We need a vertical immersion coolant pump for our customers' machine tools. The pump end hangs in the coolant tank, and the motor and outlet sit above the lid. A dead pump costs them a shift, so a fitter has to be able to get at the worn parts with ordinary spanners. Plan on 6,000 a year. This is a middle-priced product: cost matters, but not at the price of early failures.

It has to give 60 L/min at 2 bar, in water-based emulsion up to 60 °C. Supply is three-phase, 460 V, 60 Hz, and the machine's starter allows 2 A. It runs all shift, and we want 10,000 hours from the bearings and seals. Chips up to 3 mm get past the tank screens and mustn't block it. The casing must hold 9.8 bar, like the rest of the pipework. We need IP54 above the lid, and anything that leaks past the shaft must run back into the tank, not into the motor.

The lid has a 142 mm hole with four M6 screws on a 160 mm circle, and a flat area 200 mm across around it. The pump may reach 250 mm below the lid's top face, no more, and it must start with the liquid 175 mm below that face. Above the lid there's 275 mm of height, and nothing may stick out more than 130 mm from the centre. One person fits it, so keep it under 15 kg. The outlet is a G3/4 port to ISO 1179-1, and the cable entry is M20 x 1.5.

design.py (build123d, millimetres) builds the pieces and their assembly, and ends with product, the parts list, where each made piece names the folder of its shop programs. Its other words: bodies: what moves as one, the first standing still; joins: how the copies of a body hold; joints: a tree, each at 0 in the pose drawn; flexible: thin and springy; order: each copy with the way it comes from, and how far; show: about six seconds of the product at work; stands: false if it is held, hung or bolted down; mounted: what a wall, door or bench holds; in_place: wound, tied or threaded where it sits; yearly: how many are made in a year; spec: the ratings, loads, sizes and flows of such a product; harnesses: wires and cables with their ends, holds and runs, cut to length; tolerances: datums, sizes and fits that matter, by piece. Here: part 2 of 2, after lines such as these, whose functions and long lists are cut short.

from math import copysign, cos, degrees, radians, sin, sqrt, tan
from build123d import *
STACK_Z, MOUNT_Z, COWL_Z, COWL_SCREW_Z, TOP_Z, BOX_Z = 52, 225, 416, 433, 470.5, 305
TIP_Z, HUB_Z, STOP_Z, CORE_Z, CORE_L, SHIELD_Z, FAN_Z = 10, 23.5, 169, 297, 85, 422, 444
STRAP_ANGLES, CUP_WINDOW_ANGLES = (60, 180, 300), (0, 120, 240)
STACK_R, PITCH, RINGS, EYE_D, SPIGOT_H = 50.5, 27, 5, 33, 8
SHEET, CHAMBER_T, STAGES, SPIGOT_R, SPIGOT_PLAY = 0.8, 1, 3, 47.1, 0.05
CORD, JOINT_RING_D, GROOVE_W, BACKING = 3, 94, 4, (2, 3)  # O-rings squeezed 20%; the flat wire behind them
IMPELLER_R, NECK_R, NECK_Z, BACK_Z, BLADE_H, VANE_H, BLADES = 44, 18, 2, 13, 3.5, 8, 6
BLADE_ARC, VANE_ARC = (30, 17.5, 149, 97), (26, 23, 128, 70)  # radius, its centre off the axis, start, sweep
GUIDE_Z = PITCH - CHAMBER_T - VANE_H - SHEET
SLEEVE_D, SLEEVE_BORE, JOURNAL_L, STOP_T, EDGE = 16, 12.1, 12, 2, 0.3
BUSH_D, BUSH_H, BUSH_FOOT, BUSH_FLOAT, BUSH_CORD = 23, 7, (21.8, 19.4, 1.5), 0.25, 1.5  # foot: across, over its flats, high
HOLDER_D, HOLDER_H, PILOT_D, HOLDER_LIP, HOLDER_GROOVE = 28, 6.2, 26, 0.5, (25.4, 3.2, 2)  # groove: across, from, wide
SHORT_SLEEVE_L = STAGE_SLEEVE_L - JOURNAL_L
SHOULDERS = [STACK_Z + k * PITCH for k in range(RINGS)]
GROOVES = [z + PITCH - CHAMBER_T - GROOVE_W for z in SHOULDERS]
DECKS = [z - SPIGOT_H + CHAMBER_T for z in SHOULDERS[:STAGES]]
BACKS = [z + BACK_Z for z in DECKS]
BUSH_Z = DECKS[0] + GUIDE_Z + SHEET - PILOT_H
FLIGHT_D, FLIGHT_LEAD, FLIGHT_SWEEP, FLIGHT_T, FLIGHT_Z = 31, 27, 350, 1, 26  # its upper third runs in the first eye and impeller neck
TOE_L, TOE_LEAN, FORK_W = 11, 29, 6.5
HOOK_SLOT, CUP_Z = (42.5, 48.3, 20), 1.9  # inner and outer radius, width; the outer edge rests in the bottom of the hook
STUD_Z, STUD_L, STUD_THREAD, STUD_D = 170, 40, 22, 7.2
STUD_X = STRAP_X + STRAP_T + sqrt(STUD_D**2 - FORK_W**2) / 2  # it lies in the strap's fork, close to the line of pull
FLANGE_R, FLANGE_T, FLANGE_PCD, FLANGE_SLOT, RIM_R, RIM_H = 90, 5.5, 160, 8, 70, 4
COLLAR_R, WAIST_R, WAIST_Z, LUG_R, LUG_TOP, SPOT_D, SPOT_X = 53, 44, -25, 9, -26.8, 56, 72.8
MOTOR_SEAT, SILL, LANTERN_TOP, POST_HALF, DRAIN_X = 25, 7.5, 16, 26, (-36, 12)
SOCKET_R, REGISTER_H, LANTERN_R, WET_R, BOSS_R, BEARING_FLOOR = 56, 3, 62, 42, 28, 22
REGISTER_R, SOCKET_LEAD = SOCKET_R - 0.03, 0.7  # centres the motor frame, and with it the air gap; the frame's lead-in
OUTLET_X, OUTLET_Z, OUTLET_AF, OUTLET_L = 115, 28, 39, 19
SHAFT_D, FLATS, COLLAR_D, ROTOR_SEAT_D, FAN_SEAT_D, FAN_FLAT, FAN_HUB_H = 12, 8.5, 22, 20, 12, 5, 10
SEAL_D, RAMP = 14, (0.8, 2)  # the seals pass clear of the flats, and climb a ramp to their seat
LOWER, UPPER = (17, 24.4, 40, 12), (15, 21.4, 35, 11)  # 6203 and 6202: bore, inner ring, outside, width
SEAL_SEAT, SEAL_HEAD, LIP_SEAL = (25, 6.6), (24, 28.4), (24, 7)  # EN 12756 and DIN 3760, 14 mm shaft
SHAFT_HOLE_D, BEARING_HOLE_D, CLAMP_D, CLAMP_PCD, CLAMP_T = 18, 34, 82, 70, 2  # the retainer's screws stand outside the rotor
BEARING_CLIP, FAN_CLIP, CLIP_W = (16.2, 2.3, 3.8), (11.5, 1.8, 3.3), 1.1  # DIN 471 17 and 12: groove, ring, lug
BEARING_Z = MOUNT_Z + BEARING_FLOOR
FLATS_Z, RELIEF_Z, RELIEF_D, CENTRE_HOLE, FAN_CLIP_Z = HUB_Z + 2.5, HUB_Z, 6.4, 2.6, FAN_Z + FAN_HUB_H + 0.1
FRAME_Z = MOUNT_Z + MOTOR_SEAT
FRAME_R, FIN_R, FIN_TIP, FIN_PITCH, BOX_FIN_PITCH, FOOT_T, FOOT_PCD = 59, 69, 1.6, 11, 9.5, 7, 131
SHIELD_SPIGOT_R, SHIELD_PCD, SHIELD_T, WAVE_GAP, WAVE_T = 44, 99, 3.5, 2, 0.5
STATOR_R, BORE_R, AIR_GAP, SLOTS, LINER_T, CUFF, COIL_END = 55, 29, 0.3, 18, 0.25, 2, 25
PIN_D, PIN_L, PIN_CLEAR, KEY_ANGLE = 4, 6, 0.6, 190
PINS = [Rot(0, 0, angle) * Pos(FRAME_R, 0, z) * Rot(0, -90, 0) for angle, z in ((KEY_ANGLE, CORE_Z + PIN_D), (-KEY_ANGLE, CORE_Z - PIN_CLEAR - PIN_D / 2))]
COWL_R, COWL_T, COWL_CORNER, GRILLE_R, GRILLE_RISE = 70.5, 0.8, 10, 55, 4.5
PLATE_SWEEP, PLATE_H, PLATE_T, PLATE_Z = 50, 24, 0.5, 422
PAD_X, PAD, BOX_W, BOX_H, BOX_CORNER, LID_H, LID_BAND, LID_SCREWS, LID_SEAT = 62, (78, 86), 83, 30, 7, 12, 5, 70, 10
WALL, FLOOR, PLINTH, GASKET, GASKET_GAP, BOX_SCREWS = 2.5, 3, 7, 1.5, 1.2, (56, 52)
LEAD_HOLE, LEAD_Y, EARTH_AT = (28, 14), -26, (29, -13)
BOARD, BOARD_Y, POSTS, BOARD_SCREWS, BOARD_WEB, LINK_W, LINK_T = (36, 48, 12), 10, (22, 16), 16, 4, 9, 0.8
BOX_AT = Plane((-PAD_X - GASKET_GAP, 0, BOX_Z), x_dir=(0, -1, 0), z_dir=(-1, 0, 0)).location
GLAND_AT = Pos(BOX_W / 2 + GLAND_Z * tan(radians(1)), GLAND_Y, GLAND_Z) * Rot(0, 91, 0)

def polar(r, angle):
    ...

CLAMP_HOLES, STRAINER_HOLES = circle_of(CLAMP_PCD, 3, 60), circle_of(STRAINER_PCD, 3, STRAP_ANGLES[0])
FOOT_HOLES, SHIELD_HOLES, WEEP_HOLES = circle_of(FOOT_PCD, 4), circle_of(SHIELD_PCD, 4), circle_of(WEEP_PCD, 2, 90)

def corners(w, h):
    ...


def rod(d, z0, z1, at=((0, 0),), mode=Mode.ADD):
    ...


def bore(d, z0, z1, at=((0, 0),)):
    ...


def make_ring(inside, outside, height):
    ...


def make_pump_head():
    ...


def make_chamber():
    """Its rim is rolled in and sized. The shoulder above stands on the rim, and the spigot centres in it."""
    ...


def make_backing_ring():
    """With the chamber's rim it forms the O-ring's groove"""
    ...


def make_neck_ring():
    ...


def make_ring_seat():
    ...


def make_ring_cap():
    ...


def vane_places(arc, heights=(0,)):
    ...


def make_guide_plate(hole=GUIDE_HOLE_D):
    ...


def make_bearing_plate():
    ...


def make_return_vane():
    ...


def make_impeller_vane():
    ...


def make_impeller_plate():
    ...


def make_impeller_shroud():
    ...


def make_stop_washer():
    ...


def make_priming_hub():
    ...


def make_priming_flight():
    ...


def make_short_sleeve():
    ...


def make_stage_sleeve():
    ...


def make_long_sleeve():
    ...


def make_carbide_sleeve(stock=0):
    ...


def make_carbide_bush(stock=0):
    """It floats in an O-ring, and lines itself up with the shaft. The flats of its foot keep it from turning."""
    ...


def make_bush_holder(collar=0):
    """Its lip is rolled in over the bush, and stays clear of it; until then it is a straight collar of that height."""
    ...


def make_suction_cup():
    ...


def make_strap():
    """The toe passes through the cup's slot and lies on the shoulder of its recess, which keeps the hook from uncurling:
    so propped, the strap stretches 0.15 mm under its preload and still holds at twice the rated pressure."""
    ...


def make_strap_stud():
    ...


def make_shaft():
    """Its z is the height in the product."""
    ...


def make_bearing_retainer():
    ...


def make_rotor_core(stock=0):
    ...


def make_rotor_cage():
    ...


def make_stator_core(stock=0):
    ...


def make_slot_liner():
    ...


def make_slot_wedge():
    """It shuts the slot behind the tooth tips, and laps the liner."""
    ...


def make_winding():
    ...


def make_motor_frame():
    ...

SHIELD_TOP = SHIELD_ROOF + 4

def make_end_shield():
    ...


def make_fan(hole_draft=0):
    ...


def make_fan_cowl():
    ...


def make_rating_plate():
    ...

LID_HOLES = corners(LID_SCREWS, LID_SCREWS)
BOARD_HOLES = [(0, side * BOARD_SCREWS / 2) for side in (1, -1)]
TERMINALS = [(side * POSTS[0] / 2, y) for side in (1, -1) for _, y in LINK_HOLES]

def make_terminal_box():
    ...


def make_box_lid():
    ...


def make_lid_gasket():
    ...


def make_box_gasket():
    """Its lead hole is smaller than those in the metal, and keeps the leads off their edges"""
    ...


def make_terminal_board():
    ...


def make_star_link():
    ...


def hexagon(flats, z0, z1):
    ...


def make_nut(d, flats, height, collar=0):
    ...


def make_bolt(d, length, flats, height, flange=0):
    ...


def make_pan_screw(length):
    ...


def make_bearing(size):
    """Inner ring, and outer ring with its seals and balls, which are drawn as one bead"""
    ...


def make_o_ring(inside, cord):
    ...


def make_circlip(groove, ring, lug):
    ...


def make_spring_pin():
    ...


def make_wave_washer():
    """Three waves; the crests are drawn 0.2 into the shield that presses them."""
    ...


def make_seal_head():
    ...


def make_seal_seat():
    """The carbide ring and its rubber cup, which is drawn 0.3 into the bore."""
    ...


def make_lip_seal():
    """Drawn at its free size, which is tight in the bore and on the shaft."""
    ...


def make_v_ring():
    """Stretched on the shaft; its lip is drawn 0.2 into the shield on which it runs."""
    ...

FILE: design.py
def make_gland():
    with BuildPart() as gland:
        rod(20, -8, 19)
        fillet(gland.edges().sort_by(Axis.Z)[-1], 3)
        add(hexagon(26, 0, 5))
        add(hexagon(22, 7, 15))
        bore(11, -8, 19)
    return gland.part


BOARD_AT = BOX_AT * Pos(0, BOARD_Y, PLINTH)
NUT_H, LUG_T, SPRING_T = 3.2, 0.8, 0.5
LINK_Z = BOARD[2] + NUT_H
SPRUNG = {  # the seats of screws and nuts that have a spring washer
    "Retainer screw": [Pos(x, y, BEARING_Z + LOWER[3] + CLAMP_T) for x, y in CLAMP_HOLES],
    "Frame screw": [Pos(x, y, FRAME_Z + FOOT_T) for x, y in FOOT_HOLES],
    "Shield screw": [Pos(x, y, SHIELD_Z + SHIELD_T) for x, y in SHIELD_HOLES],
    "Box screw": [BOX_AT * Pos(x, y, FLOOR) for x, y in corners(*BOX_SCREWS)],
    "Earth screw": [BOX_AT * Pos(*EARTH_AT, PLINTH + 0.8)],
    "Board screw": [BOARD_AT * Pos(x, y, BOARD_WEB) for x, y in BOARD_HOLES],
    "Terminal nut": [BOARD_AT * Pos(x, y, LINK_Z + LUG_T + LINK_T * (x < 0)) for x, y in TERMINALS]}


def on_springs(name, piece):
    return [place * Pos(0, 0, SPRING_T) * piece for place in SPRUNG[name]]


if __name__ == "__main__":
    chamber, joint_ring, neck_ring, seat, cap = make_chamber(), make_o_ring(JOINT_RING_D, CORD), make_neck_ring(), make_ring_seat(), make_ring_cap()
    guide, vane, plate, blade, shroud = make_guide_plate(), make_return_vane(), make_impeller_plate(), make_impeller_vane(), make_impeller_shroud()
    backing, strap, stud, liner, wedge, pin = make_backing_ring(), make_strap(), make_strap_stud(), make_slot_liner(), make_slot_wedge(), make_spring_pin()
    washer, nut8, nut4 = make_ring(8.4, 16, 1.6), make_nut(8, 13, 6.8), make_nut(4, 7, NUT_H)
    bolt, long_bolt, cowl_screw = make_bolt(4, 10, 7, 2.8), make_bolt(4, 16, 7, 2.8), make_bolt(5, 10, 8, 5, 11.5)
    pan = {length: make_pan_screw(length) for length in (10, 12, 16, 20)}
    spring_washer = make_ring(4.3, 9, SPRING_T)
    lower, upper = make_bearing(LOWER), make_bearing(UPPER)
    seal_seat, seal_cup = make_seal_seat()
    straps = [Rot(0, 0, a) for a in STRAP_ANGLES]
    slots = [Pos(0, 0, CORE_Z + CORE_L / 2) * Rot(0, 0, k * 360 / SLOTS) for k in range(SLOTS)]
    assembly = Compound(children=[
        Pos(0, 0, MOUNT_Z) * make_pump_head(),  # Pump head-1
        *[Pos(0, 0, z) * chamber for z in SHOULDERS],  # Chamber
        *[Pos(0, 0, z - BACKING[1]) * backing for z in GROOVES],  # Backing ring
        *[Pos(0, 0, z + GROOVE_W - CORD / 2) * joint_ring for z in GROOVES],  # Joint O-ring
        *[Pos(0, 0, z) * neck_ring for z in DECKS],  # Neck ring
        *[Pos(0, 0, z) * seat for z in DECKS],  # Ring seat
        *[Pos(0, 0, z) * cap for z in DECKS],  # Ring cap
        Pos(0, 0, DECKS[0] + GUIDE_Z) * make_bearing_plate(),  # Bearing plate-1
        *[Pos(0, 0, z + GUIDE_Z) * guide for z in DECKS[1:]],  # Guide plate
        *[place * vane for place in vane_places(VANE_ARC, [z + GUIDE_Z + SHEET for z in DECKS])],  # Return vane
        Pos(0, 0, BUSH_Z) * make_bush_holder(),  # Bush holder-1
        Pos(0, 0, BUSH_Z + HOLDER_GROOVE[1] + HOLDER_GROOVE[2] / 2) * make_o_ring(BUSH_D, BUSH_CORD),  # Bush O-ring-1
        Pos(0, 0, BUSH_Z) * make_carbide_bush(),  # Carbide bush-1
        Pos(0, 0, CUP_Z) * make_suction_cup(),  # Suction cup-1
        *[turn * strap for turn in straps],  # Strap
        *[turn * Pos(STUD_X, 0, STUD_Z) * stud for turn in straps],  # Strap stud
        *[turn * Pos(STUD_X, 0, MOUNT_Z + LUG_TOP) * washer for turn in straps],  # Washer
        *[turn * Pos(STUD_X, 0, MOUNT_Z + LUG_TOP + 1.6) * Rot(0, 0, 30) * nut8 for turn in straps],  # Strap nut
        Location() * make_shaft(),  # Shaft-1
        *[Pos(0, 0, z) * plate for z in BACKS],  # Impeller plate
        *[place * blade for place in vane_places(BLADE_ARC, [z - BLADE_H for z in BACKS])],  # Impeller vane
        *[Pos(0, 0, z - BLADE_H) * shroud for z in BACKS],  # Impeller shroud
        Pos(0, 0, BACKS[0] + SHEET) * make_carbide_sleeve(),  # Carbide sleeve-1
        Pos(0, 0, BACKS[1] - SHORT_SLEEVE_L) * make_short_sleeve(),  # Short sleeve-1
        Pos(0, 0, BACKS[1] + SHEET) * make_stage_sleeve(),  # Stage sleeve-1
        Pos(0, 0, BACKS[2] + SHEET) * make_long_sleeve(),  # Long sleeve-1
        Pos(0, 0, STOP_Z - STOP_T) * make_stop_washer(),  # Stop washer-1
        Pos(0, 0, HUB_Z) * make_priming_hub(),  # Priming hub-1
        Pos(0, 0, FLIGHT_Z) * Rot(0, 0, 180) * make_priming_flight(),  # Priming flight-1
        Pos(0, 0, HUB_Z - 1.6) * washer,  # Washer-4
        Pos(0, 0, HUB_Z - 1.6) * Rot(180, 0, 0) * make_nut(8, 13, 6.8, 2.4),  # Lock nut-1
        Pos(0, 0, STOP_Z) * make_seal_head(),  # Seal head-1
        Pos(0, 0, STOP_Z + SEAL_HEAD[1]) * seal_seat,  # Seal seat-1
        Pos(0, 0, STOP_Z + SEAL_HEAD[1]) * seal_cup,  # Seal cup-1
        Pos(0, 0, MOUNT_Z) * make_lip_seal(),  # Lip seal-1
        Pos(0, 0, BEARING_Z) * lower[0],  # Lower bearing inner-1
        Pos(0, 0, BEARING_Z) * lower[1],  # Lower bearing outer-1
        Pos(0, 0, BEARING_Z - 1) * make_circlip(*BEARING_CLIP),  # Circlip-1
        Pos(0, 0, BEARING_Z + LOWER[3]) * make_bearing_retainer(),  # Bearing retainer-1
        *on_springs("Retainer screw", bolt),  # Retainer screw
        Pos(0, 0, CORE_Z) * make_rotor_core(),  # Rotor core-1
        Pos(0, 0, CORE_Z) * make_rotor_cage(),  # Rotor cage-1
        Pos(0, 0, CORE_Z) * make_stator_core(),  # Stator core-1
        *[place * liner for place in slots],  # Slot liner
        *[place * wedge for place in slots],  # Slot wedge
        Pos(0, 0, CORE_Z + CORE_L / 2) * make_winding(),  # Winding-1
        Pos(0, 0, FRAME_Z) * make_motor_frame(),  # Motor frame-1
        *[place * pin for place in PINS],  # Stator pin
        *on_springs("Frame screw", long_bolt),  # Frame screw
        Pos(0, 0, SHIELD_Z) * upper[0],  # Upper bearing inner-1
        Pos(0, 0, SHIELD_Z) * upper[1],  # Upper bearing outer-1
        Pos(0, 0, SHIELD_Z + UPPER[3]) * make_wave_washer(),  # Wave washer-1
        Pos(0, 0, SHIELD_Z) * make_end_shield(),  # End shield-1
        *on_springs("Shield screw", bolt),  # Shield screw
        Pos(0, 0, SHIELD_Z + SHIELD_TOP) * make_v_ring(),  # V-ring-1
        Pos(0, 0, FAN_Z) * make_fan(),  # Fan-1
        Pos(0, 0, FAN_CLIP_Z) * Rot(0, 0, -90) * make_circlip(*FAN_CLIP),  # Fan circlip-1
        Pos(0, 0, COWL_Z) * make_fan_cowl(),  # Fan cowl-1
        *[Pos(0, 0, COWL_SCREW_Z) * Rot(a, 0, 0) * Pos(0, 0, COWL_R) * cowl_screw for a in (90, -90)],  # Cowl screw
        Pos(0, 0, PLATE_Z) * Rot(0, 0, 180 + PLATE_SWEEP / 2) * make_rating_plate(),  # Rating plate-1
        BOX_AT * Pos(0, 0, -(GASKET + GASKET_GAP) / 2) * make_box_gasket(),  # Box gasket-1
        BOX_AT * make_terminal_box(),  # Terminal box-1
        *on_springs("Box screw", pan[12]),  # Box screw
        BOARD_AT * make_terminal_board(),  # Terminal board-1
        *on_springs("Board screw", pan[10]),  # Board screw
        *[BOARD_AT * Pos(x, y, BOARD[2] - BOARD_WEB) * Rot(180, 0, 0) * long_bolt for x, y in TERMINALS],  # Terminal bolt
        *[BOARD_AT * Pos(x, y, BOARD[2]) * nut4 for x, y in TERMINALS],  # Terminal nut
        *on_springs("Terminal nut", nut4),  # Terminal nut
        BOARD_AT * Pos(-POSTS[0] / 2, 0, LINK_Z) * make_star_link(),  # Star link-1
        BOX_AT * Pos(*EARTH_AT, PLINTH) * make_ring(4.3, 9, 0.8),  # Earth washer-1
        *on_springs("Earth screw", pan[16]),  # Earth screw
        *[place * spring_washer for places in SPRUNG.values() for place in places],  # Spring washer
        BOX_AT * GLAND_AT * Rot(0, 0, 30) * make_gland(),  # Cable gland-1
        BOX_AT * Pos(0, 0, BOX_H - (GASKET - GASKET_GAP) / 2) * make_lid_gasket(),  # Lid gasket-1
        BOX_AT * Pos(0, 0, BOX_H + GASKET_GAP) * make_box_lid(),  # Box lid-1
        *[BOX_AT * Pos(x, y, BOX_H + GASKET_GAP + LID_SEAT) * pan[20] for x, y in LID_HOLES],  # Lid screw
    ])


def copies(name, count, first=1):
    return [f"{name}-{k}" for k in range(first, first + count)]


def put(names, way=None, travel=0):
    names = [names] if isinstance(names, str) else names
    return {"put": names, "from": way, "travel": travel} if way else {"put": names}


def made(material, finish, *names, **more):
    return {name: {"folder": name.lower().replace(" ", "_"), "material": material, "finish": finish, **more} for name in names}


ABOVE, BELOW, BOX_SIDE = [0, 0, 1], [0, 0, -1], [-1, 0, 0]
BLACK, STAINLESS = "#1b1b1f paint", "stainless steel"
EACH = range(1, STAGES + 1)
IMPELLER_VANES = {k: copies("Impeller vane", BLADES, (k - 1) * BLADES + 1) for k in EACH}
RETURN_VANES = {k: copies("Return vane", BLADES, (k - 1) * BLADES + 1) for k in EACH}
GUIDES = dict(zip(EACH, ["Bearing plate-1", *copies("Guide plate", STAGES - 1)]))
CHAMBERS = range(1, RINGS + 1)
SEAL = f"mechanical seal {SEAL_D} mm EN 12756, SiC/SiC, HNBR bellows and seat cup, spring 30 N"


def stage_steps(k):
    """A chamber carries the return vanes of the impeller below it. All is welded before rubber and PTFE go in."""
    steps = [put(f"Chamber-{k}"), put(f"Backing ring-{k}", ABOVE, 15)]
    if k - 1 in EACH:
        steps += [put(RETURN_VANES[k - 1], BELOW, 10), put(GUIDES[k - 1], BELOW, 10)]
    if k in EACH:
        steps += [put(f"Ring seat-{k}", ABOVE, 40)]
        steps += [put(f"{name}-1", ABOVE, 50) for name in ("Bush holder", "Bush O-ring", "Carbide bush") if k == 2]
        steps += [put(f"{name}-{k}", ABOVE, 40) for name in ("Neck ring", "Ring cap")]
    return [*steps, put(f"Joint O-ring-{k}", ABOVE, 10)]


def sprung(name, way, travel, first=1):
    """The spring washers, then their screws or nuts."""
    owners = [owner for owner, places in SPRUNG.items() for _ in places]
    count = owners.count(name)
    return [put(copies("Spring washer", count, owners.index(name) + 1), way, travel), put(copies(name, count, first), way, travel)]


def in_box(x, y, z):
    return list((BOX_AT * Pos(x, y, z)).position)


def leads(name, side, nets, z, lengths):
    """Three leads from the winding, through the gasket, to one row of terminal bolts."""
    return {"name": name, "after": "Star link-1",
            "ends": {"coil": {"on": "Winding-1", "by": "lead", "at": [-47.7, -side * 5, BOX_Z + LEAD_Y + 1], "out": BOX_SIDE, "row": [0, 1, 0], "pitch": 2},
                     **{net: {"on": f"Terminal bolt-{k + (1 if side > 0 else 4)}", "by": "ring M4", "out": [0, -side * 0.7, -0.7], "row": BOX_SIDE,
                              "at": in_box(side * POSTS[0] / 2, BOARD_Y + (k - 1) * POSTS[1], PLINTH + z)} for k, net in enumerate(nets)}},
            "holds": {"fork": {"at": in_box(side * 6, LEAD_Y, 6), "along": BOX_SIDE}},
            "runs": [["coil", lengths[0], "fork"], *[["fork", length, net] for net, length in zip(nets, lengths[1:])]],
            "wires": [[net, f"coil.{k + 1}", f"{net}.1", f"AWG20 {colour} 600 V", 1.9] for k, (net, colour) in enumerate(zip(nets, ("red", "white", "black")))]}


product = {
    "name": "Vertical immersion coolant pump",
    "yearly": 6000,
    "pieces": {
        **made("cast iron", BLACK, "Pump head"),
        **made("stainless steel 304", STAINLESS, "Chamber", "Bush holder", set=True),  # their rims are rolled in over backing ring and bush
        **made("stainless steel 304", STAINLESS, "Backing ring", "Ring seat", "Ring cap", "Guide plate", "Bearing plate", "Return vane",
               "Suction cup", "Strap", "Strap stud", "Shaft", "Impeller plate", "Impeller vane", "Impeller shroud",
               "Short sleeve", "Stage sleeve", "Long sleeve", "Stop washer", "Priming hub", "Priming flight"),
        **made("PTFE", "white plastic", "Neck ring"),
        **made("ceramic SiC", "dark grey ceramic", "Carbide bush", "Carbide sleeve"),
        **made("aluminium A380", BLACK, "Motor frame", "End shield", "Terminal box", "Box lid"),
        **made("aluminium A356", "aluminium", "Rotor cage"),
        **made("electrical steel M400-50A", "blackened steel", "Rotor core"),  # ground to size only after the cage is cast in
        **made("electrical steel M400-50A", "steel", "Stator core"),  # impregnated together with its winding
        **made("polyester film", "white plastic", "Slot liner", "Slot wedge"),
        **made("copper winding", "copper", "Winding"),
        **made("steel DC01", "zinc steel", "Bearing retainer"),
        **made("steel DC01", BLACK, "Fan cowl"),
        **made("aluminium 1050-H14", "aluminium", "Rating plate"),
        **made("PA6-GF30", "black plastic", "Fan"),
        **made("bakelite", "#5a3020 plastic", "Terminal board"),
        **made("brass C260", "brass", "Star link"),
        **made("rubber NBR", "black rubber", "Box gasket", "Lid gasket"),
        "Joint O-ring": {"bought": f"ORING {JOINT_RING_D}x{CORD}", "material": "rubber NBR"},
        "Bush O-ring": {"bought": f"ORING {BUSH_D}x{BUSH_CORD}", "material": "rubber NBR"},
        "V-ring": {"bought": "V-ring shaft seal V-14A NBR", "material": "rubber NBR", "finish": "black rubber", "grams": 0.6},
        "Seal head": {"bought": SEAL, "material": "stainless steel 304", "finish": STAINLESS, "grams": 22},
        "Seal seat": {"bought": SEAL, "material": "ceramic SiC", "finish": "dark grey ceramic", "grams": 4},
        "Seal cup": {"bought": SEAL, "material": "rubber HNBR", "finish": "black rubber", "grams": 1},
        "Lip seal": {"bought": "rotary shaft seal DIN 3760 AS 14x24x7 NBR, greased between its lips", "material": "rubber NBR", "finish": "black rubber", "grams": 4},
        **{f"{where} bearing {ring}": {"bought": f"sealed ball bearing {number}-2RS C3", "material": "bearing steel 100Cr6", "finish": "steel"}
           for where, number in (("Lower", 6203), ("Upper", 6202)) for ring in ("inner", "outer")},
        **{name: {"bought": f"circlip DIN 471 {d}x1", "material": "spring steel", "finish": "blackened steel", "grams": grams, "flexible": True}
           for name, d, grams in (("Circlip", LOWER[0], 0.8), ("Fan circlip", FAN_SEAT_D, 0.5))},
        "Stator pin": {"bought": f"slotted spring pin ISO 8752 {PIN_D}x{PIN_L}", "material": "spring steel", "finish": "blackened steel", "grams": 0.5},
        "Spring washer": {"bought": "DIN137 M4"},  # drawn flat, as tightened
        "Wave washer": {"bought": f"wave spring washer 28x34.5x{WAVE_T}, free height 3, 100 N", "material": "spring steel", "finish": "blackened steel", "grams": 1, "flexible": True},
        "Washer": {"bought": "ISO7089 M8", "material": "stainless steel 304", "finish": STAINLESS},
        "Strap nut": {"bought": "ISO4032 M8", "material": "stainless steel 304", "finish": STAINLESS},  # 4 N m, with thread locker: 2.5 kN a strap
        "Lock nut": {"bought": "ISO7040 M8", "material": "stainless steel 316", "finish": STAINLESS},  # 5 N m above the drag of its insert: 3.1 kN; running tightens it
        "Retainer screw": {"bought": "ISO4017 M4x10"},
        "Shield screw": {"bought": "ISO4017 M4x10"},
        "Frame screw": {"bought": "ISO4017 M4x16"},  # 2.5 N m, with thread locker; its 7 mm ring spanner clears the frame's wall
        **{f"{name} screw": {"bought": f"ISO7045 M4x{length}", "finish": "zinc steel"} for name, length in (("Earth", 16), ("Box", 12), ("Board", 10), ("Lid", 20))},
        "Cowl screw": {"bought": "serrated hexagon flange screw with cross recess M5x10", "material": "steel", "finish": "zinc steel", "grams": 3,
                       "threads": [{"male": True, "d": 5, "pitch": 0.8, "from": [0, 0, 0], "to": [0, 0, -10]}]},
        "Terminal bolt": {"bought": "ISO4017 M4x16", "material": "brass", "finish": "brass"},
        "Terminal nut": {"bought": "ISO4032 M4", "material": "brass", "finish": "brass"},
        "Earth washer": {"bought": "ISO7089 M4"},  # the earth screw clamps the box and threads into the frame; screw seats stay unpainted
        "Cable gland": {"bought": "cable gland M20x1.5 IP68, for 6 to 11 mm", "material": "PA6", "finish": "black plastic", "grams": 10,
                        "threads": [{"male": True, "d": 20, "pitch": 1.5, "from": [0, 0, 0], "to": [0, 0, -8]}]},
    },
    "bodies": {
        "frame": ["Pump head-1"],
        "rotor": ["Shaft-1", "Rotor core-1", "Rotor cage-1", "Fan-1", "Lower bearing inner-1", "Upper bearing inner-1", "Circlip-1", "Fan circlip-1", "Seal head-1",
                  "Stop washer-1", "Long sleeve-1", "Stage sleeve-1", "Short sleeve-1", "V-ring-1", "Carbide sleeve-1", "Priming hub-1",
                  "Priming flight-1", "Washer-4", "Lock nut-1", *copies("Impeller plate", STAGES), *copies("Impeller shroud", STAGES),
                  *copies("Impeller vane", STAGES * BLADES)],
    },
    "joins": [
        # laser welds through the discs along the vanes, at the holder and the backing rings; spot welds at the ring seats; TIG at studs and flight
        *[[vane, f"Impeller {disc}-{k}", "weld"] for k in EACH for vane in IMPELLER_VANES[k] for disc in ("plate", "shroud")],
        # a fixture on the chamber's spigot centres the plate by its hole
        *[[vane, disc, "weld"] for k in EACH for vane in RETURN_VANES[k] for disc in (GUIDES[k], f"Chamber-{k + 1}")],
        *[[f"Backing ring-{k}", f"Chamber-{k}", "weld"] for k in CHAMBERS],
        *[[f"Ring seat-{k}", f"Chamber-{k}", "weld"] for k in EACH],
        *[[f"Ring cap-{k}", f"Ring seat-{k}", "crimp"] for k in EACH],  # the crimp's dimples are not drawn
        *[[f"Strap stud-{k}", f"Strap-{k}", "weld"] for k in (1, 2, 3)],
        ["Bush holder-1", "Bearing plate-1", "weld"], ["Priming flight-1", "Priming hub-1", "weld"],
        ["Bush holder-1", "Carbide bush-1", "stake"],
        ["Seal cup-1", "Pump head-1", "press"], ["Lip seal-1", "Pump head-1", "press"],
        *[[name, "Shaft-1", "press"] for name in ("Lower bearing inner-1", "Upper bearing inner-1", "Fan-1", "Seal head-1", "V-ring-1")],
        ["Rotor core-1", "Shaft-1", "press"],  # shrunk on: at 300 C it drops over the seat
        *[[f"Joint O-ring-{k}", f"Chamber-{k}", "press"] for k in CHAMBERS], ["Bush O-ring-1", "Bush holder-1", "press"],  # sprung into their grooves
        ["Rotor cage-1", "Rotor core-1", "overmould"],  # cast through the slots
        ["Stator core-1", "Motor frame-1", "press"],  # the frame is heated and shrunk on
        *[[pin, "Motor frame-1", "press"] for pin in copies("Stator pin", 2)],
        *[[liner, other, "glue"] for liner in copies("Slot liner", SLOTS) for other in ("Stator core-1", "Winding-1")],  # held by the impregnating varnish
        *[[wedge, "Winding-1", "glue"] for wedge in copies("Slot wedge", SLOTS)],
        ["Rating plate-1", "Fan cowl-1", "glue"],
    ],
    "joints": [{"name": "run", "type": "hinge", "on": "frame", "moves": "rotor", "at": [0, 0, BEARING_Z], "axis": BELOW}],  # clockwise from above
    "order": [
        *[{"group": f"impeller {k}", "steps": [put(f"Impeller plate-{k}"), put(IMPELLER_VANES[k], BELOW, 10), put(f"Impeller shroud-{k}", BELOW, 10)]} for k in EACH],
        *[{"group": f"stage {k}", "steps": stage_steps(k)} for k in CHAMBERS],
        {"group": "priming screw", "steps": [put("Priming hub-1"), put("Priming flight-1", BELOW, 40)]},
        *[{"group": f"strap {k}", "steps": [put(f"Strap-{k}"), put(f"Strap stud-{k}", [*polar(1, a), 0], 10)]} for k, a in enumerate(STRAP_ANGLES, 1)],
        {"group": "basket", "steps": [put("Suction cup-1"), *[put(f"@strap {k}", [*polar(tan(radians(TOE_LEAN)), a), -1], 18) for k, a in enumerate(STRAP_ANGLES, 1)]]},
        # the cage comes in as melt, not as a solid piece
        {"group": "cage rotor", "steps": [put("Rotor core-1"), put("Rotor cage-1", ABOVE, 110)]},
        {"group": "shaft", "steps": [
            put("Shaft-1"), put("@cage rotor", ABOVE, 175), put("Bearing retainer-1", BELOW, 260),
            put(["Lower bearing inner-1", "Lower bearing outer-1"], BELOW, 260), put("Circlip-1", BELOW, 245),
            put(["Upper bearing inner-1", "Upper bearing outer-1"], ABOVE, 45)]},
        # the wedges are drawn in together with the coils
        {"group": "stator", "steps": [put("Stator core-1"), *[put(copies(name, SLOTS), ABOVE, 95) for name in ("Slot liner", "Slot wedge")],
                                      {"put": ["Winding-1"], "in_place": "wound"}]},
        {"group": "housing", "steps": [put("Motor frame-1"), put("Stator pin-1", [*polar(1, KEY_ANGLE), 0], 20), put("@stator", BELOW, 165),
                                       put("Stator pin-2", [*polar(1, -KEY_ANGLE), 0], 20)]},
        {"group": "board", "steps": [put("Terminal board-1"), put(copies("Terminal bolt", 6), [1, 0, 0], 25), put(copies("Terminal nut", 6), BOX_SIDE, 15)]},
        put("Pump head-1"), put("Lip seal-1", ABOVE, 55), put("@shaft", ABOVE, 270), *sprung("Retainer screw", ABOVE, 14),
        put("@housing", ABOVE, 215), *sprung("Frame screw", ABOVE, 20), put("Wave washer-1", ABOVE, 30), put("End shield-1", ABOVE, 45),
        *sprung("Shield screw", ABOVE, 15), put(["Seal cup-1", "Seal seat-1", "Seal head-1"], BELOW, 200), put("Stop washer-1", BELOW, 170),
        put("@stage 5", BELOW, 190), put("Long sleeve-1", BELOW, 165), put("@stage 4", BELOW, 165), put("@impeller 3", BELOW, 115),
        put("Stage sleeve-1", BELOW, 115), put("@stage 3", BELOW, 140), put("@impeller 2", BELOW, 85),
        put("Short sleeve-1", BELOW, 85), put("Carbide sleeve-1", BELOW, 70), put("@stage 2", BELOW, 115), put("@impeller 1", BELOW, 60),
        put("@stage 1", BELOW, 90), put("@priming screw", BELOW, 55), put("Washer-4", BELOW, 20), put("Lock nut-1", BELOW, 20), put("@basket", BELOW, 215),
        *[{"put": [f"{name}-{k}"], "path": [[0, 0, 12], [*polar(50, a), 0]]} for name in ("Washer", "Strap nut") for k, a in enumerate(STRAP_ANGLES, 1)],
        put("V-ring-1", ABOVE, 25), put("Fan-1", ABOVE, 25), put("Fan circlip-1", ABOVE, 15), put("Fan cowl-1", ABOVE, 55),
        put("Cowl screw-1", [0, -1, 0], 12), put("Cowl screw-2", [0, 1, 0], 12),
        put("Rating plate-1", BOX_SIDE, 12), put("Box gasket-1", BOX_SIDE, 35), put("Terminal box-1", BOX_SIDE, 35),
        *sprung("Box screw", BOX_SIDE, 45), put("Earth washer-1", BOX_SIDE, 30), *sprung("Earth screw", BOX_SIDE, 45),
        put("@board", BOX_SIDE, 30), *sprung("Board screw", BOX_SIDE, 35), put("Cable gland-1", [0, -1, 0], 12),
        put("Star link-1", BOX_SIDE, 15), *sprung("Terminal nut", BOX_SIDE, 20, 7),
        put("Lid gasket-1", BOX_SIDE, 10), put("Box lid-1", BOX_SIDE, 15), put(copies("Lid screw", 4), BOX_SIDE, 25),
    ],
    "harnesses": [leads("Phase starts", 1, ("U1", "V1", "W1"), LINK_Z, (22, 54, 43, 65)),
                  leads("Phase ends", -1, ("W2", "U2", "V2"), LINK_Z + LINK_T, (22, 56, 44, 60))],
    "tolerances": {"Pump head": {"features": [{"at": [0, REGISTER_R, MOTOR_SEAT + REGISTER_H / 2], "size": "h8"}]}},
    "show": [{"move": {"run": 2160}, "seconds": 6, "steady": True}],
    "stands": False,
    "mounted": ["Pump head-1"],
    "spec": {
        "size": [None, 2 * FLANGE_R, TOP_Z], "grams": 13500, "volts": 460, "watts": 750, "ip": 54,
        "mates": [["Pump head-1", "G3/4 port"], ["Pump head-1", "PCD 160"], ["Terminal box-1", "M20x1.5"],
                  ["Pump head-1", "housing seat 6203"], ["End shield-1", "housing seat 6202"], ["Shaft-1", "shaft seat 6203"], ["Shaft-1", "shaft seat 6202"]],
        "loads": [{"in": "Chamber-4", "bar": 9.8}, {"joint": "run", "newton_metres": 2.05}, {"on": "Shaft-1", "newtons": 350, "way": BELOW}],
        "flows": [{"of": "water", "bar": 9.8, "in": [22, 0, 15], "out": [OUTLET_X - 3, 0, MOUNT_Z + OUTLET_Z], "bore": 3}],
    },
}
